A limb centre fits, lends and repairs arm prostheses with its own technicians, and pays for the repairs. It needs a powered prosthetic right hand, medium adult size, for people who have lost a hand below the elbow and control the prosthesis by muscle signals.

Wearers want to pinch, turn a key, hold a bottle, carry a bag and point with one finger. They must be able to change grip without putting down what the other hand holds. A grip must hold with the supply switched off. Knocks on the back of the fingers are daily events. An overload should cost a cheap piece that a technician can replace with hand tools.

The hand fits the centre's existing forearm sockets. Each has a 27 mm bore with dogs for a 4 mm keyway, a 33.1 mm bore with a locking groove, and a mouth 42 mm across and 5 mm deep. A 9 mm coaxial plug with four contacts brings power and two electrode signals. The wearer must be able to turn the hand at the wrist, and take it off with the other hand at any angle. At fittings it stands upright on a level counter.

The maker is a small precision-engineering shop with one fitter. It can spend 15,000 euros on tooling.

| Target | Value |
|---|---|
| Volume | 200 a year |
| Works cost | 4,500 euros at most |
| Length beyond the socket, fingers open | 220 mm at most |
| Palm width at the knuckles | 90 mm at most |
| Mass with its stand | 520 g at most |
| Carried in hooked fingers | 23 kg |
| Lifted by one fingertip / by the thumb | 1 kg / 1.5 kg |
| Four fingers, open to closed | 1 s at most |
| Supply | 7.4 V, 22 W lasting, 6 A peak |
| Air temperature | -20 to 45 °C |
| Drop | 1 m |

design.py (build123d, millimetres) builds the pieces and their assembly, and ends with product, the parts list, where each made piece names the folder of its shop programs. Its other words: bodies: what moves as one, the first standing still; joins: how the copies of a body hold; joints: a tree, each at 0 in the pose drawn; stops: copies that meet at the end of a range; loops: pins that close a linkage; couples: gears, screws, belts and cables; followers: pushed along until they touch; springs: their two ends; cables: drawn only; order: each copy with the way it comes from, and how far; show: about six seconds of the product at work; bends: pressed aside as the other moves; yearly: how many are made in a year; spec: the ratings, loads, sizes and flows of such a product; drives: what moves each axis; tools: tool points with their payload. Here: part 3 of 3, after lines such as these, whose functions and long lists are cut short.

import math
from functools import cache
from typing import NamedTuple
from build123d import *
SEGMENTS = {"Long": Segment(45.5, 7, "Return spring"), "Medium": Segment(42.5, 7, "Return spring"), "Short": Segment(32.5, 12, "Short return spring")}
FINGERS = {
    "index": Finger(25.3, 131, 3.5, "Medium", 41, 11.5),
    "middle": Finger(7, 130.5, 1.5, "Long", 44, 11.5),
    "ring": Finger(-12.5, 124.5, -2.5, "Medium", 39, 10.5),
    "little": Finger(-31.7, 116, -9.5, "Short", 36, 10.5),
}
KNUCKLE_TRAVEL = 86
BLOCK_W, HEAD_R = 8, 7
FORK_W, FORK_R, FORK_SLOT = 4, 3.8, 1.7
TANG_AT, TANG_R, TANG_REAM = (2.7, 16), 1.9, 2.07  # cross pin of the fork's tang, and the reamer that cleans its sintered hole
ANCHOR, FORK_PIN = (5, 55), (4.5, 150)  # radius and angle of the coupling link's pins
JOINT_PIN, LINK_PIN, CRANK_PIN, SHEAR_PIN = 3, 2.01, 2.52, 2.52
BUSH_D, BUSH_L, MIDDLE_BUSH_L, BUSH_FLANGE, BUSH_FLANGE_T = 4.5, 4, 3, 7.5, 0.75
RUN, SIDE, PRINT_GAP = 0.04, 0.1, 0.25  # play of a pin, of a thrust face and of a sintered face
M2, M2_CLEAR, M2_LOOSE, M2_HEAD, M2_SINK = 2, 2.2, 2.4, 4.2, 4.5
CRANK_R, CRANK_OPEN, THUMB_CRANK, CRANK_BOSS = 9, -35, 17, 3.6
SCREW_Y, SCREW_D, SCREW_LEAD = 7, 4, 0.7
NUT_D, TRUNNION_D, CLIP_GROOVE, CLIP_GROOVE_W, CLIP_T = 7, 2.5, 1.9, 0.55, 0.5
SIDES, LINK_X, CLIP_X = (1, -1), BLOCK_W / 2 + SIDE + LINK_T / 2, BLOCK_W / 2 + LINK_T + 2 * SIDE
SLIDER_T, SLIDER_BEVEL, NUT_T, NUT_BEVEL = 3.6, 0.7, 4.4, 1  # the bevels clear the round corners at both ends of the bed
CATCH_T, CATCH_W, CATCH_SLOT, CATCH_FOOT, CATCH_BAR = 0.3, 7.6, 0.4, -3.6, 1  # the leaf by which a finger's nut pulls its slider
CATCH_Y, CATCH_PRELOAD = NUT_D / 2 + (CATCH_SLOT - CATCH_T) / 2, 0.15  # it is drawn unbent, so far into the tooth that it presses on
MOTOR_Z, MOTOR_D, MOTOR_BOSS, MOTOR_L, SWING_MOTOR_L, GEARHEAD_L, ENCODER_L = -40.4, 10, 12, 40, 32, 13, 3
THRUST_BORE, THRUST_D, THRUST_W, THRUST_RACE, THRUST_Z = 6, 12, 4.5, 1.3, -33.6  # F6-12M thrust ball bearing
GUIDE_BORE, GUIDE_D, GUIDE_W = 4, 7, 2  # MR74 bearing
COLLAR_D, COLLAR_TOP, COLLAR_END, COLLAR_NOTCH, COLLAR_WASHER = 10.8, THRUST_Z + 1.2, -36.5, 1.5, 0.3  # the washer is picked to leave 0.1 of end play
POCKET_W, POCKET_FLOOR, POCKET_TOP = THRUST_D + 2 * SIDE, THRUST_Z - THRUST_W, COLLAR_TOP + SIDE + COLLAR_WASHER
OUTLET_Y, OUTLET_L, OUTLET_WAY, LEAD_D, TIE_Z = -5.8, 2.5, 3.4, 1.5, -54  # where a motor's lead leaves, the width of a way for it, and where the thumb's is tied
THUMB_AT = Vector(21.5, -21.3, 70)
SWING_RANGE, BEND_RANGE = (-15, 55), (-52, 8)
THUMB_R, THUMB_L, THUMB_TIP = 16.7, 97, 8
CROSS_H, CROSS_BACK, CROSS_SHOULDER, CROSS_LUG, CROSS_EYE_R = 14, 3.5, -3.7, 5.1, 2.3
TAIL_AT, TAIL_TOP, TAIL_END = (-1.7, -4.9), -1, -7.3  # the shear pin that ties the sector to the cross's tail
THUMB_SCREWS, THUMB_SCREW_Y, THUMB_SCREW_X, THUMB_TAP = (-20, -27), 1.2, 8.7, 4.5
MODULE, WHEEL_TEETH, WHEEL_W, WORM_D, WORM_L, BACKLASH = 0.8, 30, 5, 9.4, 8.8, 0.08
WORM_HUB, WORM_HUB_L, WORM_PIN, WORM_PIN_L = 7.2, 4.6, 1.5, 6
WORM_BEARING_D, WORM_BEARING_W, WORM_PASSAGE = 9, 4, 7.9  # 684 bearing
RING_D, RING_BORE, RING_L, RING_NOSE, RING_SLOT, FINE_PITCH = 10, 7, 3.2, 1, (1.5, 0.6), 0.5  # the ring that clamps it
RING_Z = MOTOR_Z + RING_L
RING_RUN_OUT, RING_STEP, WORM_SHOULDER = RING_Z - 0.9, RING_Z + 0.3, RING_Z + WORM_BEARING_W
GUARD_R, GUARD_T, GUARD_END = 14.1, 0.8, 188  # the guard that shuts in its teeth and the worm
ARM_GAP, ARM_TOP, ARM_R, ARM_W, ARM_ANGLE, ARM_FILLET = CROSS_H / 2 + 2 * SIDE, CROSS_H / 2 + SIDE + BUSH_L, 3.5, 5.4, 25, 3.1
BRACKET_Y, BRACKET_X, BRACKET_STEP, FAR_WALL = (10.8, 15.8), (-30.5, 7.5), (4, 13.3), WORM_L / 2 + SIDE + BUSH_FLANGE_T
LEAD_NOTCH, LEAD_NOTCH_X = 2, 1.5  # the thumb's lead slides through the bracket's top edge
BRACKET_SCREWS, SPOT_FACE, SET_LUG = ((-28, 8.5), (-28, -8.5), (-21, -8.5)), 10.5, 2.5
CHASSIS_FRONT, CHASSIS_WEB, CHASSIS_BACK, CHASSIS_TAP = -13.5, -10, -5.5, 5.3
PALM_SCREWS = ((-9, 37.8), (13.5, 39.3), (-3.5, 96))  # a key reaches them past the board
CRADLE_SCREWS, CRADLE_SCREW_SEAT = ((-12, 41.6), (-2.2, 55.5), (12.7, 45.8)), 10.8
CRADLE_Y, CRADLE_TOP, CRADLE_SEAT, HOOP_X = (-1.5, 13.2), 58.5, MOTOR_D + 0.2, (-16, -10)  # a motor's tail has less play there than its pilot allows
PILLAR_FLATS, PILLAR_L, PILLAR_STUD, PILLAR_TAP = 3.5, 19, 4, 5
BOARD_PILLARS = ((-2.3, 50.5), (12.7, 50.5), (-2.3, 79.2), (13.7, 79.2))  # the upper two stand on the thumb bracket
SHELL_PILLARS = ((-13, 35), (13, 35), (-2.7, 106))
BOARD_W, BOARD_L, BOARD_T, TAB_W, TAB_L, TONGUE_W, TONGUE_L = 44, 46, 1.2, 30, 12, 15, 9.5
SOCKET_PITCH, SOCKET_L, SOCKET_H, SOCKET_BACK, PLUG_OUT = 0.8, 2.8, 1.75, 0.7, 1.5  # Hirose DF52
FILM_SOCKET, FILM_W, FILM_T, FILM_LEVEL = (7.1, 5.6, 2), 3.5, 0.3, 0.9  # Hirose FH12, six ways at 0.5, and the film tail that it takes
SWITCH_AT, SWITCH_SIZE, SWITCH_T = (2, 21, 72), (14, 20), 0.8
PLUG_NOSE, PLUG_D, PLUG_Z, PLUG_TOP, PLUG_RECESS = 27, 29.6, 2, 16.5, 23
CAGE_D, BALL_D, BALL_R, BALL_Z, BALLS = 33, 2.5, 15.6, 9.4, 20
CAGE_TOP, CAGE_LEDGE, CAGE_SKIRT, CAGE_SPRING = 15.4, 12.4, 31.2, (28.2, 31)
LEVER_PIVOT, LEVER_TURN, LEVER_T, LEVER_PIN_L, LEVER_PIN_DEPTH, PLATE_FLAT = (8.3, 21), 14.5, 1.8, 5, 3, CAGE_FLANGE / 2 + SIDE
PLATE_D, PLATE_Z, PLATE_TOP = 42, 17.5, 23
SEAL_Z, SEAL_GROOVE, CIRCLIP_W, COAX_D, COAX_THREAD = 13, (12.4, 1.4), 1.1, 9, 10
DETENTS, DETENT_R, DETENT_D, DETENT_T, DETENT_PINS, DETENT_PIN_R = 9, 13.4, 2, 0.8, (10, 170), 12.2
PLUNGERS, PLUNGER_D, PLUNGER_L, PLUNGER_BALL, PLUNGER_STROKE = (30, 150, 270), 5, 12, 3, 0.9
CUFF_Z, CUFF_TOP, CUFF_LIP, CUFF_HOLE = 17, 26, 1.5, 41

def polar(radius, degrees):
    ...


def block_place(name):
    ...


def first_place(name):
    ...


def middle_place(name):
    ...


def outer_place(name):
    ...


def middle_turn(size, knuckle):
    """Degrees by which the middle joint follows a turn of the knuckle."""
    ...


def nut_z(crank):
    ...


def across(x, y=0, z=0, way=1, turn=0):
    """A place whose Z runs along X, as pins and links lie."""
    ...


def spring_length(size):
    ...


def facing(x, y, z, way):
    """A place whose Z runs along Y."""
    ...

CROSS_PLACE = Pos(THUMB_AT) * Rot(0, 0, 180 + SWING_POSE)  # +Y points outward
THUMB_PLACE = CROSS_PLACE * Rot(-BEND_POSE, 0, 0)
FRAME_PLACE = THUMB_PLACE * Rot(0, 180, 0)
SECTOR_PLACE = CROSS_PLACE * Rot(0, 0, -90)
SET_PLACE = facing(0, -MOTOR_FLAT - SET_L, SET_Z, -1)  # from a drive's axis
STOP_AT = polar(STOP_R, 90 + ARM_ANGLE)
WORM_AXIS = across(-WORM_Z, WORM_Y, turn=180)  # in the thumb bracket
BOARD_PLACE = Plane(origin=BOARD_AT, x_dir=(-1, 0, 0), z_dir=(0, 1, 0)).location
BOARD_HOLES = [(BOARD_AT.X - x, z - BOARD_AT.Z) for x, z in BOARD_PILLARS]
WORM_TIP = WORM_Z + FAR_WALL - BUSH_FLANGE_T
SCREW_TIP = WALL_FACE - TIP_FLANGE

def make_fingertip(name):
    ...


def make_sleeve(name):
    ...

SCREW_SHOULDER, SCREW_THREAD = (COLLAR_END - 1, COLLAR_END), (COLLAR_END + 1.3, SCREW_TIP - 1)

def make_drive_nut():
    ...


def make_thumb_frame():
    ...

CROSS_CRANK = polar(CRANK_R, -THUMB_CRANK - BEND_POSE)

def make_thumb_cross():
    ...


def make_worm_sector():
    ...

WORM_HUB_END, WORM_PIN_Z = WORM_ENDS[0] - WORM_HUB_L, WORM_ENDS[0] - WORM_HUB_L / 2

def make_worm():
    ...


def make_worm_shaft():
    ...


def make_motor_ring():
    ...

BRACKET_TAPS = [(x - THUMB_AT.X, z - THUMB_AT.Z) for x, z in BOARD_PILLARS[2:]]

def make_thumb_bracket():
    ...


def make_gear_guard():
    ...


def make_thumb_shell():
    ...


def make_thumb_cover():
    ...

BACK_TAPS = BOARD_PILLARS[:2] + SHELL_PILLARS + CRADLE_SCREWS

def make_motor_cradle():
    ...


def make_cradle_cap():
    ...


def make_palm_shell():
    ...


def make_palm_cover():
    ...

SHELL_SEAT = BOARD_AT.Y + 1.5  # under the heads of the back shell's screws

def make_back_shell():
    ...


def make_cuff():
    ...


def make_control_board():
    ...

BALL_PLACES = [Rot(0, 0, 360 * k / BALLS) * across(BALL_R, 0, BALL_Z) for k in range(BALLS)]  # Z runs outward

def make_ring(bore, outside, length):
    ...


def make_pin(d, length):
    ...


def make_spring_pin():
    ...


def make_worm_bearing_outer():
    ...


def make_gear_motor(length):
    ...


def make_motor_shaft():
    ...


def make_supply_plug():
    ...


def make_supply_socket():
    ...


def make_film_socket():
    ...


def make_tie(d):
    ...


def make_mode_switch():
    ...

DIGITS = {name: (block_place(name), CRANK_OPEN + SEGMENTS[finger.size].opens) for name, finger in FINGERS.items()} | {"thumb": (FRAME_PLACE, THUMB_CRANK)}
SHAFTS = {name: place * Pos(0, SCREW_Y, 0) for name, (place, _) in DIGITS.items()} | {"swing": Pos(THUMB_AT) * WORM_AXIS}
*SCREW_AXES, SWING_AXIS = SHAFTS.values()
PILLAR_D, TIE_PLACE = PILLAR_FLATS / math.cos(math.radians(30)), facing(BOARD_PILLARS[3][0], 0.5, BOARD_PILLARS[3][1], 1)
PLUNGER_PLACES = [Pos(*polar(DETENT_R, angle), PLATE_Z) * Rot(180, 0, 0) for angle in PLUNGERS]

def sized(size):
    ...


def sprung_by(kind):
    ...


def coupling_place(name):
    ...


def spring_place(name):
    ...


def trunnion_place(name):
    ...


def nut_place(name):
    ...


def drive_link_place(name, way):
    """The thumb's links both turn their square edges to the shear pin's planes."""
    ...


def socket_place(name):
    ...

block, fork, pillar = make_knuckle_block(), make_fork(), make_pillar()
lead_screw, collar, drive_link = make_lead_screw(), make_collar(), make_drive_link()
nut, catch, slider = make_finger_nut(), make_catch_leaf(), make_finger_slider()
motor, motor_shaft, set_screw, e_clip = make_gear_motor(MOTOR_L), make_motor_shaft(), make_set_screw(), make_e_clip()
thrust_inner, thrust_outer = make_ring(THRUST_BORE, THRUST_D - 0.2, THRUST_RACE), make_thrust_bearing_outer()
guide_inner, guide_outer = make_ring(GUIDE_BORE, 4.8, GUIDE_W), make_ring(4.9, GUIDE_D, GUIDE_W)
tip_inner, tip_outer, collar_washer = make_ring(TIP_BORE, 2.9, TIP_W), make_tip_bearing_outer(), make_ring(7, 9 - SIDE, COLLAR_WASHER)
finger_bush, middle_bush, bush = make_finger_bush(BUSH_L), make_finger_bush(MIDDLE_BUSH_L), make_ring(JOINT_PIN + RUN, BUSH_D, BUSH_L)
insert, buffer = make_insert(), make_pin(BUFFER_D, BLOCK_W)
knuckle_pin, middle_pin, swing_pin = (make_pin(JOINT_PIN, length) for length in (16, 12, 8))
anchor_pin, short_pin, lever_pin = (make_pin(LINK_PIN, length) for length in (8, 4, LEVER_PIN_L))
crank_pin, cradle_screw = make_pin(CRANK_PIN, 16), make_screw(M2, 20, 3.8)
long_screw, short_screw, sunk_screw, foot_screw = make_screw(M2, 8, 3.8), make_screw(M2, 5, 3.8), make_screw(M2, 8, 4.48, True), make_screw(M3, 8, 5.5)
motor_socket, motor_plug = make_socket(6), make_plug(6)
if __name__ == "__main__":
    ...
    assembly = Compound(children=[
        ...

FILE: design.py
        outer_place("middle") * make_fingertip("middle"),  # Middle fingertip-1
        outer_place("ring") * make_fingertip("ring"),  # Ring fingertip-1
        outer_place("little") * make_fingertip("little"),  # Little fingertip-1
        outer_place("index") * make_sleeve("index"),  # Index finger sleeve-1
        outer_place("middle") * make_sleeve("middle"),  # Middle finger sleeve-1
        outer_place("ring") * make_sleeve("ring"),  # Ring finger sleeve-1
        outer_place("little") * make_sleeve("little"),  # Little finger sleeve-1
        *[block_place(name) * across(way * (BLOCK_W / 2 + SIDE), way=way) * finger_bush for name in FINGERS for way in SIDES],  # Finger bush
        *[middle_place(name) * across(way * (FORK_W / 2 + SIDE), way=way) * middle_bush for name in FINGERS for way in SIDES],  # Middle bush
        SWING_AXIS * Pos(0, 0, WORM_TIP) * middle_bush,  # Middle bush-9
        *[FRAME_PLACE * across(way * (BLOCK_W / 2 + SIDE), way=way) * bush for way in SIDES],  # Bush
        *[Pos(THUMB_AT) * Pos(0, 0, z) * bush for z in (ARM_TOP - BUSH_L, -ARM_TOP)],  # Bush
        *[place * across(-8) * knuckle_pin for place, _ in DIGITS.values()],  # Knuckle pin
        *[middle_place(name) * across(-6) * middle_pin for name in FINGERS],  # Middle pin
        *[Pos(THUMB_AT) * Pos(0, 0, z) * swing_pin for z in (ARM_TOP - 8, -ARM_TOP)],  # Swing pin
        Pos(THUMB_AT) * Pos(*STOP_AT, ARM_TOP - 8) * swing_pin,  # Swing pin-3
        *[block_place(name) * across(-8, *polar(CRANK_R, DIGITS[name][1])) * crank_pin for name in FINGERS],  # Crank pin
        CROSS_PLACE * across(-6, *CROSS_CRANK) * make_pin(SHEAR_PIN, 12),  # Shear pin-1
        *[block_place(name) * across(-4, *polar(*ANCHOR)) * anchor_pin for name in FINGERS],  # Anchor pin
        *[outer_place(name) * across(-4, *TANG_AT) * anchor_pin for name in FINGERS],  # Anchor pin
        *[middle_place(name) * across(-2, *polar(*FORK_PIN)) * short_pin for name in FINGERS],  # Short pin
        *[Pos(*polar(DETENT_PIN_R, angle), PLUG_TOP + DETENT_T - 4) * short_pin for angle in DETENT_PINS],  # Short pin
        *[place * lead_screw for place in SCREW_AXES],  # Lead screw
        *[place * collar for place in SCREW_AXES],  # Collar
        *[nut_place(name) * nut for name in FINGERS],  # Finger nut
        *[nut_place(name) * facing(0, CATCH_Y + CATCH_T, CATCH_FOOT, -1) * catch for name in FINGERS],  # Catch leaf
        *[trunnion_place(name) * slider for name in FINGERS],  # Finger slider
        trunnion_place("thumb") * make_drive_nut(),  # Drive nut-1
        *[drive_link_place(name, way) * drive_link for name in DIGITS for way in SIDES],  # Drive link
        *[place * across(way * CLIP_X, SCREW_Y, nut_z(crank), way) * e_clip for place, crank in DIGITS.values() for way in SIDES],  # Link clip
        *[place * Pos(0, 0, COLLAR_TOP + SIDE) * collar_washer for place in SCREW_AXES],  # Collar washer
        *[place * Pos(0, 0, POCKET_FLOOR) * thrust_outer for place in SCREW_AXES],  # Thrust bearing outer
        *[place * Pos(0, 0, THRUST_Z - THRUST_RACE) * thrust_inner for place in SCREW_AXES],  # Thrust bearing inner
        *[place * Pos(0, 0, POCKET_FLOOR - GUIDE_W) * guide_outer for place in SCREW_AXES],  # Guide bearing outer
        *[place * Pos(0, 0, POCKET_FLOOR - GUIDE_W) * guide_inner for place in SCREW_AXES],  # Guide bearing inner
        SWING_AXIS * Pos(0, 0, RING_Z) * make_worm_bearing_outer(),  # Worm bearing outer-1
        SWING_AXIS * Pos(0, 0, RING_Z) * make_ring(GUIDE_BORE, 5.6, WORM_BEARING_W),  # Worm bearing inner-1
        *[place * Pos(0, 0, SCREW_TIP) * tip_outer for place in SCREW_AXES],  # Tip bearing outer
        *[place * Pos(0, 0, SCREW_TIP) * tip_inner for place in SCREW_AXES],  # Tip bearing inner
        SWING_AXIS * Pos(0, 0, MOTOR_Z) * make_motor_ring(),  # Motor ring-1
        *[place * Pos(0, 0, MOTOR_Z) * motor for place in SCREW_AXES],  # Gear motor
        *[place * Pos(0, 0, MOTOR_Z) * motor_shaft for place in SCREW_AXES],  # Motor shaft
        SWING_AXIS * Pos(0, 0, MOTOR_Z) * make_gear_motor(SWING_MOTOR_L),  # Swing motor-1
        SWING_AXIS * Pos(0, 0, MOTOR_Z) * make_motor_shaft(),  # Swing motor shaft-1
        *[place * SET_PLACE * set_screw for place in SHAFTS.values()],  # Set screw
        Pos() * make_motor_cradle(),  # Motor cradle-1
        Pos() * make_cradle_cap(),  # Cradle cap-1
        *[facing(x, CRADLE_SCREW_SEAT, z, 1) * cradle_screw for x, z in CRADLE_SCREWS],  # Cradle screw
        Pos(THUMB_AT) * make_thumb_bracket(),  # Thumb bracket-1

        Pos(THUMB_AT) * make_gear_guard(),  # Gear guard-1
        SHAFTS["thumb"] * Pos(0, 0, TIE_Z) * make_tie(MOTOR_D),  # Motor tie-1
        TIE_PLACE * make_tie(PILLAR_D),  # Pillar tie-1
        SWING_AXIS * make_worm(),  # Worm-1
        SWING_AXIS * make_worm_shaft(),  # Worm shaft-1
        SWING_AXIS * across(-WORM_PIN_L / 2, 0, WORM_PIN_Z) * make_spring_pin(),  # Worm pin-1
        SECTOR_PLACE * make_worm_sector(),  # Worm sector-1
        CROSS_PLACE * Pos(*TAIL_AT, -CROSS_H / 2) * make_pin(SHEAR_PIN, 6),  # Swing shear pin-1
        CROSS_PLACE * make_thumb_cross(),  # Thumb cross-1
        FRAME_PLACE * make_thumb_frame(),  # Thumb frame-1
        THUMB_PLACE * make_thumb_shell(),  # Thumb shell-1
        THUMB_PLACE * make_thumb_cover(),  # Thumb cover-1
        Pos() * make_palm_shell(),  # Palm shell-1
        Pos() * make_palm_cover(),  # Palm cover-1
        Pos() * make_back_shell(),  # Back shell-1
        Pos(0, 0, CUFF_Z) * make_cuff(),  # Cuff-1
        *[facing(x, CHASSIS_WEB, z, 1) * insert for x, z in PALM_SCREWS],  # Insert
        *[facing(x, CHASSIS_BACK, z, 1) * pillar for x, z in BOARD_PILLARS + SHELL_PILLARS],  # Pillar
        *[facing(x, CHASSIS_BACK, z, 1) * long_screw for x, z in PALM_SCREWS],  # Long screw
        *[Pos(THUMB_AT) * facing(x, BRACKET_Y[1], z, 1) * long_screw for x, z in BRACKET_SCREWS],  # Long screw
        *[BOARD_PLACE * Pos(x, y, BOARD_T) * short_screw for x, y in BOARD_HOLES],  # Short screw
        *[facing(x, SHELL_SEAT, z, 1) * short_screw for x, z in SHELL_PILLARS],  # Short screw
        *[FRAME_PLACE * across(THUMB_SCREW_X, THUMB_SCREW_Y, z) * short_screw for z in THUMB_SCREWS],  # Short screw
        BOARD_PLACE * make_control_board(),  # Control board-1
        *[socket_place(name) * motor_socket for name in SHAFTS],  # Motor socket
        *[socket_place(name) * motor_plug for name in SHAFTS],  # Motor plug
        socket_place("wrist") * make_supply_socket(),  # Supply socket-1
        socket_place("wrist") * make_supply_plug(),  # Supply plug-1
        socket_place("switch") * make_film_socket(),  # Switch socket-1
        facing(*SWITCH_AT, 1) * make_mode_switch(),  # Mode switch-1
    ])


# ---------------------------------------------------------------- bodies, joints and order

def at(place, x=0, y=0, z=0):
    return list((place * Pos(x, y, z)).position)


def way(place, x, y, z):
    return list((place * Pos(x, y, z)).position - place.position)


def copies(name, *numbers):
    return [f"{name}-{n}" for n in numbers]


def put(what, direction=None, travel=20):
    step = {"put": [what] if isinstance(what, str) else what}
    return step | {"from": list(direction), "travel": travel} if direction else step


def group(name, *steps):
    return {"group": name, "steps": list(steps)}


def hinge(name, on, moves, place, span=None):
    return {"name": name, "type": "hinge", "on": on, "moves": moves, "at": at(place), "axis": way(place, 0, 0, 1)} | ({"range": list(span)} if span else {})


def slide(*joint):
    return hinge(*joint) | {"type": "slide"}


def from_sides(pair, place):
    return [put(copy, way(place, side, 0, 0), 10) for copy, side in zip(pair, SIDES)]


UP, DOWN, FRONT, BACK, LEFT = (0, 0, 1), (0, 0, -1), (0, -1, 0), (0, 1, 0), (-1, 0, 0)
NUMBER = {name: n for n, name in enumerate(SHAFTS, 1)}
CONNECTORS = {name: ("Motor", n) for name, n in NUMBER.items()} | {"wrist": ("Supply", 1), "switch": ("Switch", 1)}
PLUGS = {name: f"{kind} plug-{n}" for name, (kind, n) in CONNECTORS.items() if name != "switch"}
MOTORS = {name: [f"Gear motor-{NUMBER[name]}", f"Motor shaft-{NUMBER[name]}"] for name in DIGITS} | {"swing": ["Swing motor-1", "Swing motor shaft-1"]}
WRIST_BALLS = copies("Wrist ball", *range(1, BALLS + 1))
bodies = {
    "plug": ["Stand-1", "Plug body-1", "Cage spring-1", "Detent ring-1", "Wrist bush-1", *copies("Short pin", 5, 6)],
    "cage": ["Ball cage-1", *WRIST_BALLS],
    "palm": ["Wrist plate-1", "Wrist seal-1", "Thrust washer-1", "Circlip-1", "Coaxial receptacle-1", "Chassis-1", "Thumb bracket-1", "Palm shell-1",
             "Palm cover-1", "Back shell-1", "Cuff-1", "Control board-1", "Mode switch-1", *copies("Plunger body", 1, 2, 3), *copies("Foot screw", 1, 2, 3, 4),
             "Swing pin-3", *copies("Bush", 3, 4), *copies("Insert", 1, 2, 3), *copies("Pillar", *range(1, 8)), *copies("Long screw", *range(1, 7)),
             *copies("Short screw", *range(1, 8)), *(f"{kind} socket-{n}" for kind, n in CONNECTORS.values()), *PLUGS.values(),
             "Gear guard-1", "Pillar tie-1", "Motor cradle-1", "Cradle cap-1", *copies("Cradle screw", 1, 2, 3), *copies("Lever pin", 1, 2)],
    "release lever": ["Release lever-1"],
    "thumb cross": ["Thumb cross-1", "Worm sector-1", "Knuckle pin-5", "Swing shear pin-1", *copies("Swing pin", 1, 2)],
    "thumb": ["Thumb frame-1", "Thumb shell-1", "Thumb cover-1", "Motor tie-1", *copies("Bush", 1, 2), *copies("Short screw", 8, 9)],
}
joins = [
    ["Plug body-1", "Stand-1", "rests"], ["Circlip-1", "Wrist plate-1", "snap"],
    ["Wrist bush-1", "Plug body-1", "press"],  # the bush comes oversize and is drawn as fitted
    ["Swing shear pin-1", "Worm sector-1", "press"],  # it parts at 3.5 N m, when the teeth bear 200 MPa at their roots
    ["Worm pin-1", "Worm-1", "press"], ["Worm pin-1", "Worm shaft-1", "press"], ["Middle bush-9", "Thumb bracket-1", "press"],
    ["Worm bearing inner-1", "Worm shaft-1", "glue"],  # retaining compound
    *([pin, "Wrist plate-1", "press"] for pin in copies("Lever pin", 1, 2)),
    *([pin, "Plug body-1", "press"] for pin in copies("Short pin", 5, 6)),
    *([bush, "Thumb bracket-1", "press"] for bush in copies("Bush", 3, 4)), *([bush, "Thumb frame-1", "press"] for bush in copies("Bush", 1, 2)),
    *([pin, "Thumb cross-1", "press"] for pin in ("Swing pin-1", "Swing pin-2", "Knuckle pin-5")), ["Swing pin-3", "Thumb bracket-1", "press"],
    *([insert, "Palm shell-1", "press"] for insert in copies("Insert", 1, 2, 3)),  # knurled and set hot
    ["Palm cover-1", "Palm shell-1", "overmould"],  # on primed nylon
    ["Thumb cover-1", "Thumb shell-1", "press"],  # stretched on and caught under the shell's round root
    ["Cuff-1", "Wrist plate-1", "press"],  # stretched over the plate and both shells
    ["Mode switch-1", "Back shell-1", "glue"], ["Gear guard-1", "Thumb bracket-1", "glue"],
    ["Motor tie-1", "Gear motor-5", "tie"], ["Pillar tie-1", "Pillar-4", "tie"],
    *([f"{kind} socket-{n}", "Control board-1", "solder"] for kind, n in CONNECTORS.values()),
    *([plug, plug.replace("plug", "socket"), "press"] for plug in PLUGS.values()),  # plugged in by hand, with a friction lock
]
joints = [
    hinge("wrist", "plug", "palm", Pos(0, 0, SEAL_Z)) | {"holds_by": ["Plunger ball-1", "Detent ring-1"]},
    slide("wrist release", "plug", "cage", Pos(0, 0, BALL_Z), (0, PLATE_Z - CAGE_TOP)),
    hinge("release lever", "palm", "release lever", across(0, *LEVER_PIVOT, -1), (0, LEVER_TURN)) | {"holds_by": "hand"},
    hinge("thumb swing", "palm", "thumb cross", Pos(THUMB_AT) * Rot(180, 0, 0), SWING_RANGE),
    hinge("thumb bend", "thumb cross", "thumb", THUMB_PLACE * across(0), BEND_RANGE),
]
loops, bends = [], []
followers = [{"joint": "wrist release", "between": ["Ball cage-1", "Release lever-1"], "toward": -1}]
springs = [{"copy": "Cage spring-1", "from": ["cage", [0, 0, CAGE_LEDGE]], "to": ["plug", [0, 0, PLUG_TOP]]}]
stops = [{"joint": "thumb swing", "at": end, "between": ["Thumb cross-1", "Swing pin-3"]} for end in SWING_RANGE]
couples = [{"follows": "swing shaft", "drive": "thumb swing", "ratio": -WHEEL_TEETH, "between": ["Worm-1", "Worm sector-1"]}]


def rings(kind, n):
    return [f"{kind} bearing {ring}-{n}" for ring in ("outer", "inner")]


def fit_motor(name, carrier, fixed, turning):
    """Lists a motor with the copies that stand and that turn on its axis; gives the steps that fit it."""
    place, (motor, motor_shaft), screw = SHAFTS[name], MOTORS[name], f"Set screw-{NUMBER[name]}"
    bodies[carrier] += [*fixed, motor, screw]
    bodies[f"{name} shaft"] = [*turning, motor_shaft]
    joints.append(hinge(f"{name} shaft", carrier, f"{name} shaft", place * Pos(0, 0, THRUST_Z)))
    return [put(MOTORS[name], way(place, 0, 0, -1), 50), put(screw, way(place, 0, -1, 0), 10)]


def fit_screw(name, carrier, housing):
    """Lists a lead screw with its bearings and motor; gives the steps that fit them."""
    n, place = NUMBER[name], SHAFTS[name]
    screw, collar, washer, along = f"Lead screw-{n}", f"Collar-{n}", f"Collar washer-{n}", way(place, 0, 0, -1)
    tip, thrust, guide = (rings(kind, n) for kind in ("Tip", "Thrust", "Guide"))
    outer, inner = zip(tip, thrust, guide)
    joins.extend([[tip[0], housing, "press"], [guide[0], housing, "press"], [thrust[1], collar, "glue"]])  # retaining compound
    return [put(tip, along, 50), group(f"{name} thrust", put(collar), put(thrust, along), put(washer, way(place, 0, 0, 1))), put(f"@{name} thrust", way(place, 0, 1, 0)),
            put(screw, along, 50), put(guide, along), *fit_motor(name, carrier, [*outer, washer], [screw, collar, *inner])]


def fit_drive(name, carrier, housing, driven, pin):
    """Lists a digit's screw drive; gives the steps that build it."""
    n, (place, crank) = NUMBER[name], DIGITS[name]
    links, clips = (copies(piece, 2 * n - 1, 2 * n) for piece in ("Drive link", "Link clip"))
    ends = [crank + angle for angle in BEND_RANGE] if name == "thumb" else [CRANK_OPEN, CRANK_OPEN + KNUCKLE_TRAVEL]
    axis, stroke = place * Pos(0, SCREW_Y, nut_z(crank)), [nut_z(end) - nut_z(crank) for end in ends]
    tip_bearing, *shaft_steps = fit_screw(name, carrier, housing)
    joints.append(slide(f"{name} nut", carrier, f"{name} nut", axis, stroke))
    if name == "thumb":
        riders = {"thumb nut": "Drive nut-1"}
    else:  # the nut pushes the slider, and pulls it by the catch; the return spring takes up the play
        riders = {f"{name} nut": f"Finger nut-{n}", f"{name} slider": f"Finger slider-{n}"}
        joints.append(slide(f"{name} fold", *riders, axis, (0, stroke[1])))
        followers.append({"joint": f"{name} fold", "between": [f"Finger slider-{n}", f"Finger nut-{n}"], "toward": -1})
    bodies.update({body: [copy] for body, copy in riders.items()})
    pusher, rider_steps = list(riders)[-1], [put(riders[f"{name} nut"], way(place, 0, 1, 0))]
    if name in FINGERS:
        nut, slider, catch, up = *riders.values(), f"Catch leaf-{n}", way(place, 0, 0, 1)
        bodies[f"{name} nut"].append(catch)
        joins.append([catch, nut, "solder"])
        bends.append([catch, slider])
        rider_steps = [group(f"{name} riders", put(nut), put(catch, up), put(slider, up)), put(f"@{name} riders", way(place, 0, 1, 0))]
    bodies[pusher] += clips
    bodies[f"{name} links"] = [*links, pin]
    joins.extend([*([clip, riders[pusher], "snap"] for clip in clips), *([pin, link, "press"] for link in links)])
    joints.append(hinge(f"{name} links", pusher, f"{name} links", trunnion_place(name), (-10, 10)))  # the crank leads them through less
    loops.append({"between": [f"{name} links", driven], "at": at(place, 0, *polar(CRANK_R, crank)), "axis": way(place, 1, 0, 0)})
    couples.append({"follows": f"{name} shaft", "drive": f"{name} nut", "ratio": -360 / SCREW_LEAD, "between": [f"Lead screw-{n}", riders[f"{name} nut"]]})
    return [put(housing), tip_bearing, *rider_steps, *shaft_steps, *from_sides(links, place), put(clips, way(place, 0, 1, 0))]


def fit_finger(name):
    """Lists a finger; gives the steps that build it and screw it to the chassis."""
    n, size, place, outer = NUMBER[name], FINGERS[name].size, block_place(name), outer_place(name)
    segment, link = (f"{size} {piece}-{sized(size).index(name) + 1}" for piece in ("finger segment", "coupling link"))
    spring = f"{SEGMENTS[size].spring}-{sprung_by(SEGMENTS[size].spring).index(name) + 1}"
    block, fork, core, sleeve = f"Knuckle block-{n}", f"Fork-{n}", f"{name.title()} fingertip-1", f"{name.title()} finger sleeve-1"
    screws, bushes = copies("Block screw", 2 * n - 1, 2 * n), copies("Finger bush", 2 * n - 1, 2 * n) + copies("Middle bush", 2 * n - 1, 2 * n)
    block_pins, fork_pins = [f"Knuckle pin-{n}", f"Anchor pin-{n}"], [f"Short pin-{n}", f"Anchor pin-{n + 4}", f"Middle pin-{n}"]
    span, side = (-SEGMENTS[size].opens, KNUCKLE_TRAVEL - SEGMENTS[size].opens), way(place, -1, 0, 0)
    bodies["palm"] += [block, f"Buffer-{n}", *block_pins, *screws]
    bodies[f"{name} finger"], bodies[f"{name} fingertip"] = [segment, spring, *bushes], [fork, core, sleeve, *fork_pins]
    bodies[f"{name} coupling"] = [link]
    joins.extend([*([pin, block, "press"] for pin in block_pins), *([pin, fork, "press"] for pin in fork_pins),
                  *([bush, segment, "press"] for bush in bushes), [f"Buffer-{n}", block, "glue"], [core, fork, "glue"],
                  [sleeve, core, "press"]])  # stretched on and caught in the core's waist
    joints.extend([hinge(f"{name} knuckle", "palm", f"{name} finger", place * across(0), span),
                   hinge(f"{name} second joint", f"{name} finger", f"{name} fingertip", outer * across(0), [middle_turn(size, angle) for angle in span]),
                   hinge(f"{name} coupling", "palm", f"{name} coupling", place * across(0, *polar(*ANCHOR)), (-15, 85))])  # the fork leads it through less
    loops.append({"between": [f"{name} coupling", f"{name} fingertip"], "at": at(middle_place(name), 0, *polar(*FORK_PIN)), "axis": side})
    springs.append({"copy": spring, "from": [f"{name} finger", at(spring_place(name))], "to": [f"{name} coupling", at(spring_place(name), z=spring_length(size))]})
    drive = fit_drive(name, "palm", block, f"{name} finger", f"Crank pin-{n}")
    return [
        group(f"{name} tip", put(fork), put(link, way(outer, 0, -1, 0)), put(fork_pins[0], side),
              put(core, way(outer, 0, 0, 1), 30), put(fork_pins[1], side), put(sleeve, way(outer, 0, 0, 1), 50)),
        group(f"{name} digit", put(segment),
              *({"put": [bush], "path": [way(place, sign * (SIDE - length), 0, 0), way(first_place(name), 0, -20, 0)]}
                for bush, sign, length in zip(bushes, 2 * SIDES, 2 * [BUSH_L] + 2 * [MIDDLE_BUSH_L])),
              put(spring, way(coupling_place(name), 1, 0, 0), 40), put(f"@{name} tip", way(coupling_place(name), 1, 0, 0), 60), put(fork_pins[2], side)),
        group(f"{name} module", *drive, put(f"Buffer-{n}", side), put(f"@{name} digit", way(first_place(name), 0, *polar(1, 60)), 30),
              put([*block_pins, f"Crank pin-{n}"], side)),
        put(f"@{name} module", BACK, 80), put(screws, FRONT)]


for n, place in enumerate(PLUNGER_PLACES, 1):
    bodies[f"detent ball {n}"] = [f"Plunger ball-{n}"]
    joints.append({"name": f"detent {n}", "type": "slide", "on": "palm", "moves": f"detent ball {n}", "at": at(place), "axis": UP, "range": [0, PLUNGER_STROKE]})
    followers.append({"joint": f"detent {n}", "between": [f"Plunger ball-{n}", "Detent ring-1"], "toward": -1})

finger_steps = [step for name in FINGERS for step in fit_finger(name)]
thumb_drive = fit_drive("thumb", "thumb", "Thumb frame-1", "thumb cross", "Shear pin-1")
swing_drive = [
    put("Middle bush-9", LEFT, 50), put("Worm-1", BACK), *(put(part, LEFT, 50) for part in ("Worm shaft-1", rings("Worm", 1), "Motor ring-1")), put("Worm pin-1", BACK),
    *fit_motor("swing", "palm", ["Worm bearing outer-1", "Middle bush-9", "Motor ring-1"], ["Worm shaft-1", "Worm-1", "Worm pin-1", "Worm bearing inner-1"])]
# Screws in metal, collars, the motor ring and the plungers go in with thread lock; dowels are pressed in, with no compound.
# The plungers are screwed flush with the wrist plate's underside on the bench, and need no setting: a seated ball keeps 0.3 of stroke against 0.15 of end play.
# Lead screws, collars, beds, open bearings, the worm and every link's eye get waterproof PTFE grease, at assembly and at the yearly service.
# In service a finger comes off by its two screws once shells, board and cradle cap are off; the palm shell passes over the bare thumb frame.
order = [
    put("Chassis-1"),
    group("cross", put("Thumb cross-1"), put("Worm sector-1", DOWN), put("Swing shear pin-1", DOWN)),
    group("swing drive", put("Thumb bracket-1"), put("Bush-3", UP), put("Bush-4", DOWN), *swing_drive,
          put("Gear guard-1", FRONT, 40), put("@cross", (*polar(1, GUARD_END + 90), 0), 30), put(copies("Swing pin", 1, 3), UP), put("Swing pin-2", DOWN)),
    put("@swing drive", BACK, 40), put(copies("Long screw", 4, 5, 6), BACK),
    {"put": ["Motor cradle-1"], "path": [[-20, 0, 0], [0, 20, 0]]},
    put(copies("Pillar", *range(1, 8)), BACK, 30),
    *finger_steps,
    put("Cradle cap-1", BACK), put(copies("Cradle screw", 1, 2, 3), BACK, 30),
    group("wrist plate", put("Wrist plate-1"), put("Coaxial receptacle-1", UP, 25), put("Wrist seal-1", DOWN),
          *(put([f"Plunger body-{n}", f"Plunger ball-{n}"], UP) for n in (1, 2, 3))),
    put("@wrist plate", DOWN), put(copies("Foot screw", 1, 2, 3, 4), DOWN, 30),
    group("thumb drive", *thumb_drive, *from_sides(copies("Bush", 1, 2), FRAME_PLACE), {"put": ["Motor tie-1"], "in_place": "tied"}),
    # The thumb's plug won't pass the bracket's notch: its lead is laid in now, and slips through the gap in the palm's edge as the hood shuts the notch.
    group("palm", put("Palm shell-1"), put(copies("Insert", 1, 2, 3), BACK), put("Palm cover-1", FRONT, 40)),
    {"put": ["@palm"], "path": [[0, -16, 0], [2.2, 0, 0], [0, -44, 0]]}, put(copies("Long screw", 1, 2, 3), BACK, 30),
    put("@thumb drive", way(THUMB_PLACE, 0, *polar(1, 50)), 30), put(["Knuckle pin-5", "Shear pin-1"], way(THUMB_PLACE, 1, 0, 0), 30),
    group("thumb shell", put("Thumb shell-1"), put("Thumb cover-1", way(THUMB_PLACE, 0, 0, 1), 110)),
    {"put": ["@thumb shell"], "path": [way(THUMB_PLACE, 0, 0, 16), way(THUMB_PLACE, 0, 1.8, 17), way(THUMB_PLACE, 0, 0, 65)]},
    put(copies("Short screw", 8, 9), way(FRAME_PLACE, 1, 0, 0), 12),
    {"put": ["Pillar tie-1"], "in_place": "tied"},
    group("board", put("Control board-1"), put([f"{kind} socket-{n}" for kind, n in CONNECTORS.values()], BACK)),
    put("@board", BACK), put(copies("Short screw", 1, 2, 3, 4), BACK),
    *({"put": [plug], "path": [way(socket_place(name), 0, 5.2 if name == "wrist" else 3, 0), [0, 10, 0]]} for name, plug in PLUGS.items()),
    group("cage", put("Ball cage-1"), *(put(ball, way(place, 0, 0, -1), 5) for ball, place in zip(WRIST_BALLS, BALL_PLACES))),  # grease keeps them in
    group("plug", put("Plug body-1"), put("@cage", UP), put("Wrist bush-1", UP), put(copies("Short pin", 5, 6), UP), put("Cage spring-1", UP), put("Detent ring-1", UP)),
    put("@plug", DOWN), put("Thrust washer-1", DOWN), put("Circlip-1", DOWN),
    put("Release lever-1", BACK, 30), *from_sides(copies("Lever pin", 1, 2), Pos()),
    group("back", put("Back shell-1"), put("Mode switch-1", BACK)),  # it lies beside the hand while the switch's long tail is locked in its socket
    put("@back", BACK, 30), put(copies("Short screw", 5, 6, 7), BACK),
    put("Cuff-1", DOWN, 30),
    put("Stand-1", DOWN),
]


def lead(name, carrier, leaves, *points):
    """A motor's six-wire lead, from its outlet through points of (body, place, direction) to its plug."""
    outlet, plug = SHAFTS[name] * Pos(0, OUTLET_Y, MOTOR_Z - (MOTOR_L if name in DIGITS else SWING_MOTOR_L)), socket_place(name)
    start = [carrier, at(outlet, z=OUTLET_L if leaves > 0 else 0), way(outlet, 0, 0, leaves)]
    return {"d": LEAD_D, "finish": "black rubber", "through": [start, *points, ["palm", at(plug, 0, PLUG_OUT, 0.9), way(plug, 0, -1, 0)]]}


GEAR_MOTOR, SWING_MOTOR = (f"coreless planetary gear motor 10 x {length}, {ratio}:1, 7.4 V, {rpm} rpm, {rated} N m rated, {peak} N m peak, with magnetic encoder, "
                           "gearhead with flat, shaft with tang"
                           for length, ratio, rpm, rated, peak in ((MOTOR_L, 16, 1250, 0.025, 0.065), (SWING_MOTOR_L, 58, 345, 0.04, 0.105)))
PLUNGER = "ball plunger M5 x 12, slot, stainless, heavy spring, 19 to 26 N"
NYLON, RUBBER = {"material": "PA12", "finish": "#343436 plastic"}, {"material": "silicone", "finish": "#323234 rubber"}
STEEL, BRONZE = {"material": "stainless steel 303", "finish": "stainless steel"}, {"material": "phosphor bronze", "finish": "bronze"}
SHEET, ALLOY = STEEL | {"material": "stainless spring steel 301"}, {"material": "aluminium 7075-T6", "finish": "#1c1d21 anodised aluminium"}
TEMPERED = STEEL | {"material": "stainless steel 420"}  # from bar that comes hardened and tempered, yield 600 MPa
DOWEL = {"material": "hardened stainless steel", "finish": "steel"}


def thread(male, d, pitch, start, end):
    return {"male": male, "d": d, "pitch": pitch, "from": list(start), "to": list(end)}


made = {
    "Stand": {"material": "aluminium 6061-T6", "finish": "aluminium"},
    "Plug body": STEEL, "Detent ring": SHEET, "Ball cage": ALLOY,
    "Wrist plate": ALLOY, "Cuff": {"material": "rubber EPDM", "finish": "#1c1d21 rubber"},
    "Chassis": ALLOY | {"threads": [thread(False, M2, 0.4, (x, CHASSIS_BACK, z), (x, CHASSIS_WEB, z)) for x, z in BACK_TAPS]},
    "Knuckle block": ALLOY | {"finish": "aluminium"},
    **{f"{size} finger segment": NYLON for size in SEGMENTS}, **{f"{size} coupling link": SHEET for size in SEGMENTS},
    **{f"{name.title()} fingertip": NYLON for name in FINGERS}, **{f"{name.title()} finger sleeve": RUBBER for name in FINGERS},
    "Fork": TEMPERED,
    "Return spring": SHEET, "Drive link": SHEET,
    "Lead screw": STEEL | {"threads": [thread(True, SCREW_D, SCREW_LEAD, *((0, 0, z) for z in SCREW_THREAD))]},
    "Drive nut": BRONZE | {"threads": [thread(False, SCREW_D, SCREW_LEAD, (0, -NUT_D / 2, 0), (0, NUT_D / 2, 0))]},
    "Motor ring": STEEL | {"threads": [thread(True, RING_D, FINE_PITCH, (0, 0, 0), (0, 0, RING_L - RING_NOSE))]},
    "Thumb bracket": ALLOY | {"threads": [thread(False, RING_D, FINE_PITCH, at(WORM_AXIS, z=MOTOR_Z), at(WORM_AXIS, z=RING_RUN_OUT)),
                                          *(thread(False, M2, 0.4, *((x, y, z) for y in BRACKET_Y)) for x, z in BRACKET_TAPS)]},
    "Thumb frame": ALLOY,
    "Thumb cross": TEMPERED, "Worm": STEEL | {"material": "stainless steel 420"}, "Worm sector": BRONZE, "Thumb shell": NYLON, "Thumb cover": RUBBER,
    "Palm shell": NYLON, "Palm cover": RUBBER, "Back shell": NYLON,
    "Control board": {"material": "FR4", "finish": "green plastic"},
    "Finger slider": {"material": "brass C360", "finish": "brass"},
    "Finger nut": BRONZE | {"threads": [thread(False, SCREW_D, SCREW_LEAD, (0, 0, -NUT_T), (0, 0, 0))]},
    "Collar": TEMPERED | {"threads": [thread(False, SCREW_D, SCREW_LEAD, (0, 0, COLLAR_END), (0, 0, COLLAR_TOP + COLLAR_WASHER))]},
    "Catch leaf": SHEET | {"flexible": True}, "Worm shaft": STEEL, "Motor cradle": NYLON, "Cradle cap": NYLON, "Release lever": NYLON, "Gear guard": NYLON,
    "Short return spring": SHEET,
}
bought = {
    **{name: {"bought": unit, "material": "steel", "finish": "nickel", "grams": grams} for name, unit, grams in (("Gear motor", GEAR_MOTOR, 18), ("Swing motor", SWING_MOTOR, 15))},
    **{name: {"bought": unit, "material": "steel", "finish": "steel", "grams": 0.2} for name, unit in (("Motor shaft", GEAR_MOTOR), ("Swing motor shaft", SWING_MOTOR))},
    **{f"{kind} bearing {ring}": {"bought": unit, "material": "hardened stainless steel 440C", "finish": "steel"} for ring in ("outer", "inner")
       for kind, unit in (("Thrust", "thrust ball bearing F6-12M, 6 x 12 x 4.5, stainless, C0 1590 N"), ("Guide", "ball bearing SMR74, 4 x 7 x 2, stainless"),
                          ("Tip", "flanged ball bearing SMF52ZZ, 2 x 5 x 2.5, stainless"))},
    **{f"Worm bearing {ring}": {"bought": "BEARING 684"} for ring in ("outer", "inner")},
    "Collar washer": {"bought": "shim washer 7 x 9 x 0.3, phosphor bronze", "grams": 0.06} | BRONZE,
    "Cage spring": {"bought": "multi-turn wave spring 28.2 x 31, stainless, free length 8, solid 1.5, 1.3 N/mm", "material": "stainless spring steel", "finish": "steel", "grams": 1},
    "Bush": {"bought": "plain bush 3 x 4.5 x 4, bearing polymer", "material": "filled pa6 with solid lubricant", "finish": "#343436 plastic", "grams": 0.05},
    **{name: {"bought": f"flanged plain bush 3 x 4.5 x {length}, flange 7.5, plastic", "material": "filled pa6 with solid lubricant", "finish": "#343436 plastic", "grams": 0.08}
       for name, length in (("Finger bush", BUSH_L), ("Middle bush", MIDDLE_BUSH_L))},
    "Wrist bush": {"bought": "flanged plain bush 14 x 16 x 12, flange 22, plastic", "material": "filled pa6 with solid lubricant", "finish": "dark grey plastic", "grams": 1.1},
    **{name: DOWEL | {"bought": f"hardened dowel pin {JOINT_PIN} m6 x {length}, stainless, ISO 8734", "finish": "blackened steel", "grams": grams}
       for name, length, grams in (("Knuckle pin", 16, 0.87), ("Middle pin", 12, 0.65), ("Swing pin", 8, 0.43))},
    **{name: DOWEL | {"bought": f"oversize dowel pin {d} x {length}, stainless, hardened and ground", "grams": grams}
       for name, d, length, grams in (("Anchor pin", LINK_PIN, 8, 0.2), ("Short pin", LINK_PIN, 4, 0.1), ("Lever pin", LINK_PIN, LEVER_PIN_L, 0.12),
                                      ("Crank pin", CRANK_PIN, 16, 0.62))},
    **{name: {"bought": f"ground aluminium dowel pin {SHEAR_PIN} x {length}", "material": "aluminium 5052-H32", "finish": "aluminium", "grams": grams}
       for name, length, grams in (("Shear pin", 12, 0.16), ("Swing shear pin", 6, 0.08))},  # each plane parts at 675 N
    "Worm pin": {"bought": "slotted spring pin ISO 8752 1.5 x 6, stainless", "material": "stainless spring steel", "finish": "steel", "grams": 0.05, "flexible": True},
    **{name: {"bought": "braided polyester lacing tape 2 x 0.5, knotted", "material": "polyester cord", "finish": "black plastic", "grams": 0.05, "flexible": True}
       for name in ("Motor tie", "Pillar tie")},
    "Buffer": {"bought": "rubber cord 3.5 x 8, NBR 70", "material": "rubber NBR", "finish": "black rubber", "grams": 0.1},
    "Link clip": {"bought": "DIN6799 1.9"}, "Wrist ball": {"bought": "BALL 2.5", "finish": "chrome"}, "Wrist seal": {"bought": "ORING 12x1"}, "Insert": {"bought": "INSERT M2x4"},
    "Thrust washer": {"bought": "shim ring 14 x 20 x 0.5, DIN 988, stainless", "material": "stainless steel", "finish": "steel", "grams": 0.6},
    "Circlip": {"bought": "shaft circlip DIN 471 14 x 1, groove 13.4 x 1.1, stainless", "material": "stainless spring steel", "finish": "steel", "grams": 0.65, "flexible": True},
    "Plunger body": {"bought": PLUNGER, "material": "steel", "finish": "steel", "grams": 1.4, "threads": [thread(True, PLUNGER_D, 0.8, (0, 0, -PLUNGER_L), (0, 0, 0))]},
    "Plunger ball": {"bought": PLUNGER, "material": "hardened steel", "finish": "steel", "grams": 0.11},
    "Pillar": {"bought": "hexagon spacer M2 x 19, male-female, 3.5 across flats", "material": "brass", "finish": "nickel", "grams": 1.7,
               "threads": [thread(True, M2, 0.4, (0, 0, -PILLAR_STUD), (0, 0, 0)), thread(False, M2, 0.4, (0, 0, PILLAR_L), (0, 0, PILLAR_L - PILLAR_TAP))]},
    "Foot screw": {"bought": "ISO4762 M3x8"}, "Block screw": {"bought": "ISO10642 M2x8"},
    "Set screw": {"bought": "ISO4026 M2.5x2.5"}, "Cradle screw": {"bought": "ISO4762 M2x20"},
    "Long screw": {"bought": "ISO4762 M2x8"}, "Short screw": {"bought": "ISO4762 M2x5", "finish": "blackened steel"},
    "Coaxial receptacle": {"bought": "prosthetic wrist coaxial connector, 4 slip ring contacts, 7.4 V 6 A", "material": "PBT", "finish": "black plastic", "grams": 4,
                           "threads": [thread(True, COAX_THREAD, FINE_PITCH, (0, 0, -4), (0, 0, 0))]},
    **{f"Motor {half}": {"bought": f"keyed wire-to-board connector DF52, 6-way {half}, 1.5 A a contact", "material": "PBT", "finish": "ivory plastic", "grams": 0.1}
       for half in ("socket", "plug")},
    "Switch socket": {"bought": "FFC/FPC connector FH12-6S-0.5SH, 6-way ZIF socket for a 0.3 film tail", "material": "PBT", "finish": "ivory plastic", "grams": 0.1},
    **{f"Supply {half}": {"bought": f"keyed wire-to-board connector Pico-Lock 2.0, 4-way {half}, 6.5 A a contact", "material": "PBT", "finish": "black plastic", "grams": 0.2}
       for half in ("socket", "plug")},
    "Mode switch": {"bought": "self-adhesive membrane key 14 x 20 with film tail, 6 ways at 0.5, stiffened to 0.3", "material": "PET", "finish": "dark grey plastic", "grams": 0.4},
}

product = {
    "name": "Bionic prosthetic hand",
    "yearly": 200,
    "pieces": {name: {"folder": name.lower().replace(" ", "_")} | entry for name, entry in made.items()} | bought,
    "bodies": bodies, "joins": joins, "joints": joints, "stops": stops, "loops": loops, "couples": couples, "followers": followers, "springs": springs,
    "bends": bends, "order": order,
    # 65 mN m on a greased M4 screw at 31% gives 180 N; the worm gives 30:1 at 42%. Screws and worm lock themselves, and hold a load without current.
    # A fingertip presses with 10 to 12 N wide open, 15 to 19 N in a pinch or shut; the thumb with 15 to 18 N. Each axis is homed on its stop at low current.
    # A crank gives 1.3 N m wide open and 1.6 at mid-stroke; torques and speeds are the means over the stroke
    # Forced back, a finger shears its slider's trunnions at 52 to 61 N on the tip, and the thumb its pin (1.35 kN) at 113 to 136 N on the pad.
    # The thrust bearings bear more than either.
    "drives": [
        *({"joint": f"{name} knuckle", "by": MOTORS[name], "rated": 0.56, "peak": 1.45, "speed": 103} for name in FINGERS),
        {"joint": "thumb bend", "by": MOTORS["thumb"], "rated": 0.59, "peak": 1.55, "speed": 97},
        {"joint": "thumb swing", "by": MOTORS["swing"], "rated": 0.5, "peak": 1.3, "speed": 69},
    ],
    # The payloads lie between rated and peak torque: they are moved briefly, and then held by the screws. A finger that is wide open only just lifts its own.
    "tools": [*({"on": f"{name.title()} finger sleeve-1", "at": at(outer_place(name), 0, -2, finger.outer - 5), "payload_kg": 1} for name, finger in FINGERS.items()),
              {"on": "Thumb cover-1", "at": at(THUMB_PLACE, 0, -4, THUMB_L - THUMB_TIP), "payload_kg": 1.5}],
    # Rails. Battery: 7.4 V from the forearm socket, whose button switches the hand off; coaxial receptacle, supply lead, 7 A fuse.
    # The firmware keeps it to 6 A: four fingers squeeze at once at their peak, against a thumb that its screw holds.
    # Logic: 3.3 V, 80 mA, from the board's regulator, for the controller and the six encoders.
    # Bridge U2 drives index and middle, U3 ring and little, U4 thumb bend and swing, each limited to its gearhead's peak: 1.5 A, and 0.75 A for the swing.
    # One six-wire lead reaches each motor and its encoder.
    # Both electrode signals come up the supply lead to the controller's ADC; the mode switch's film tail is locked in a ZIF socket.
    # The wrist's O-ring keeps dirt out of its bush, and a guard out of the worm gear.
    # The finger slots are open, so the board is coated and the drives are stainless; it is not for washing.
    "cables": [
        lead("index", "palm", -1, ["palm", [19.6, 6, 43.7], BACK], ["palm", [18.8, 11.3, 43.7], BACK], ["palm", [18.2, 15.6, 48], UP]),
        lead("middle", "palm", -1, ["palm", [4.7, 1.2, 41], DOWN], ["palm", [8, 8.4, 33], BACK]),
        lead("ring", "palm", -1, ["palm", [-8.8, 1.2, 40], DOWN], ["palm", [-8.8, 8.4, 33], BACK]),
        lead("little", "palm", -1, ["palm", [-17.6, 5.8, 32.7], BACK], ["palm", [-17.5, 11.2, 32.6], BACK], ["palm", [-17.4, 15.4, 37], UP]),
        lead("thumb", "thumb", 1, *(["thumb", at(THUMB_PLACE, 0, y, z), way(THUMB_PLACE, 0, 0, -1)] for y, z in ((SCREW_Y + OUTLET_Y, -TIE_Z - 2), (-1, 44), (-1.8, 32))),
             ["thumb", at(THUMB_PLACE, 0, -2.8, 19), way(THUMB_PLACE, 0, -0.3, -1)],
             ["palm", at(Pos(THUMB_AT), LEAD_NOTCH_X, 2.6, ARM_TOP + 1.15), [0, 1, -0.4]], ["palm", at(Pos(THUMB_AT), LEAD_NOTCH_X, 8, ARM_TOP - 0.9), [0, 1, -0.1]],
             ["palm", at(Pos(THUMB_AT), LEAD_NOTCH_X, BRACKET_Y[1], ARM_TOP - 1), BACK],
             ["palm", [23.3, -1, 85], UP], ["palm", [19, -3, 91], LEFT], ["palm", [14, -4.3, 86.7], DOWN],  # a bight between the ties gives the 11 mm that bending draws
             ["palm", at(TIE_PLACE, 0, -(PILLAR_D + LEAD_D + SIDE) / 2, 1), BACK], ["palm", [14.3, 6.8, 88], UP], ["palm", [14.5, 11, 95], BACK]),
        lead("swing", "palm", 1, ["palm", at(SWING_AXIS, 0, OUTLET_Y, HOOP_X[1] - SWING_AXIS.position.X), [1, 0, 0]], ["palm", [-5.8, -1.8, 77.5], [0.2, 0.4, 0.9]],
             ["palm", [-2.7, -1.8, 85], [0.2, 0.2, 1]], ["palm", [-2.4, 3, 92], [0, 1, 0.7]], ["palm", [-2.4, 11, 95], BACK]),
        {"d": 1.4, "finish": "black rubber", "through": [["palm", [0, 6, PLATE_TOP + 2], BACK], ["palm", at(socket_place("wrist"), 0, PLUG_OUT, 0.9), UP]]},  # flat, four wires
        # The switch's tail doubles back over the board, so that the back shell lifts 50 mm while it is plugged in.
        {"d": 0.3, "finish": "amber plastic", "through": [["palm", [2, 21, 68], [0, -1, -1]], ["palm", [2, 19, 61], DOWN], ["palm", [2, 19.4, 52], DOWN],
                                                          ["palm", [2, 18.3, 50.9], FRONT], ["palm", [2, 17.2, 52], UP], ["palm", [5.5, 17.2, 80], UP],
                                                          ["palm", at(socket_place("switch"), 0, -SOCKET_BACK, FILM_LEVEL), UP]]},
    ],
    "show": [
        {"move": {"thumb bend": -45, "thumb swing": 48}, "seconds": 1.1},
        {"move": {"index knuckle": 31, "middle knuckle": 31, "ring knuckle": 70, "little knuckle": 64, "thumb bend": -14}, "seconds": 1},  # tripod pinch
        {"move": {f"{name} knuckle": -5 for name in FINGERS} | {"thumb bend": -45, "thumb swing": -10}, "seconds": 1.3},  # open hand
        {"move": {f"{name} knuckle": 70 for name in FINGERS} | {"index knuckle": 55, "wrist": 40}, "seconds": 1.1},
        {"move": {"thumb bend": 5}, "seconds": 0.6},  # key grip
        {"move": {f"{name} knuckle": 0 for name in FINGERS} | {"thumb bend": 0, "wrist": 0}, "seconds": 1},
        {"move": {"thumb swing": 0}, "seconds": 0.4},
    ],
    "spec": {
        "grams": 520,
        "size": [None, None, 210], "volts": 7.4, "watts": 22, "use": "held", "celsius": [-20, 45], "drop_mm": 1000,
        "loads": [{"on": "Chassis-1", "newtons": 230, "way": DOWN, "at": [0, CHASSIS_WEB, 100]},  # 23 kg along the forearm
                  *({"joint": f"{name} knuckle", "newton_metres": 2.5} for name in FINGERS),  # and hung in the hooked fingers
                  {"joint": "thumb bend", "newton_metres": 6.8}],  # four fingers' full grip on the thumb's pad
    },
}
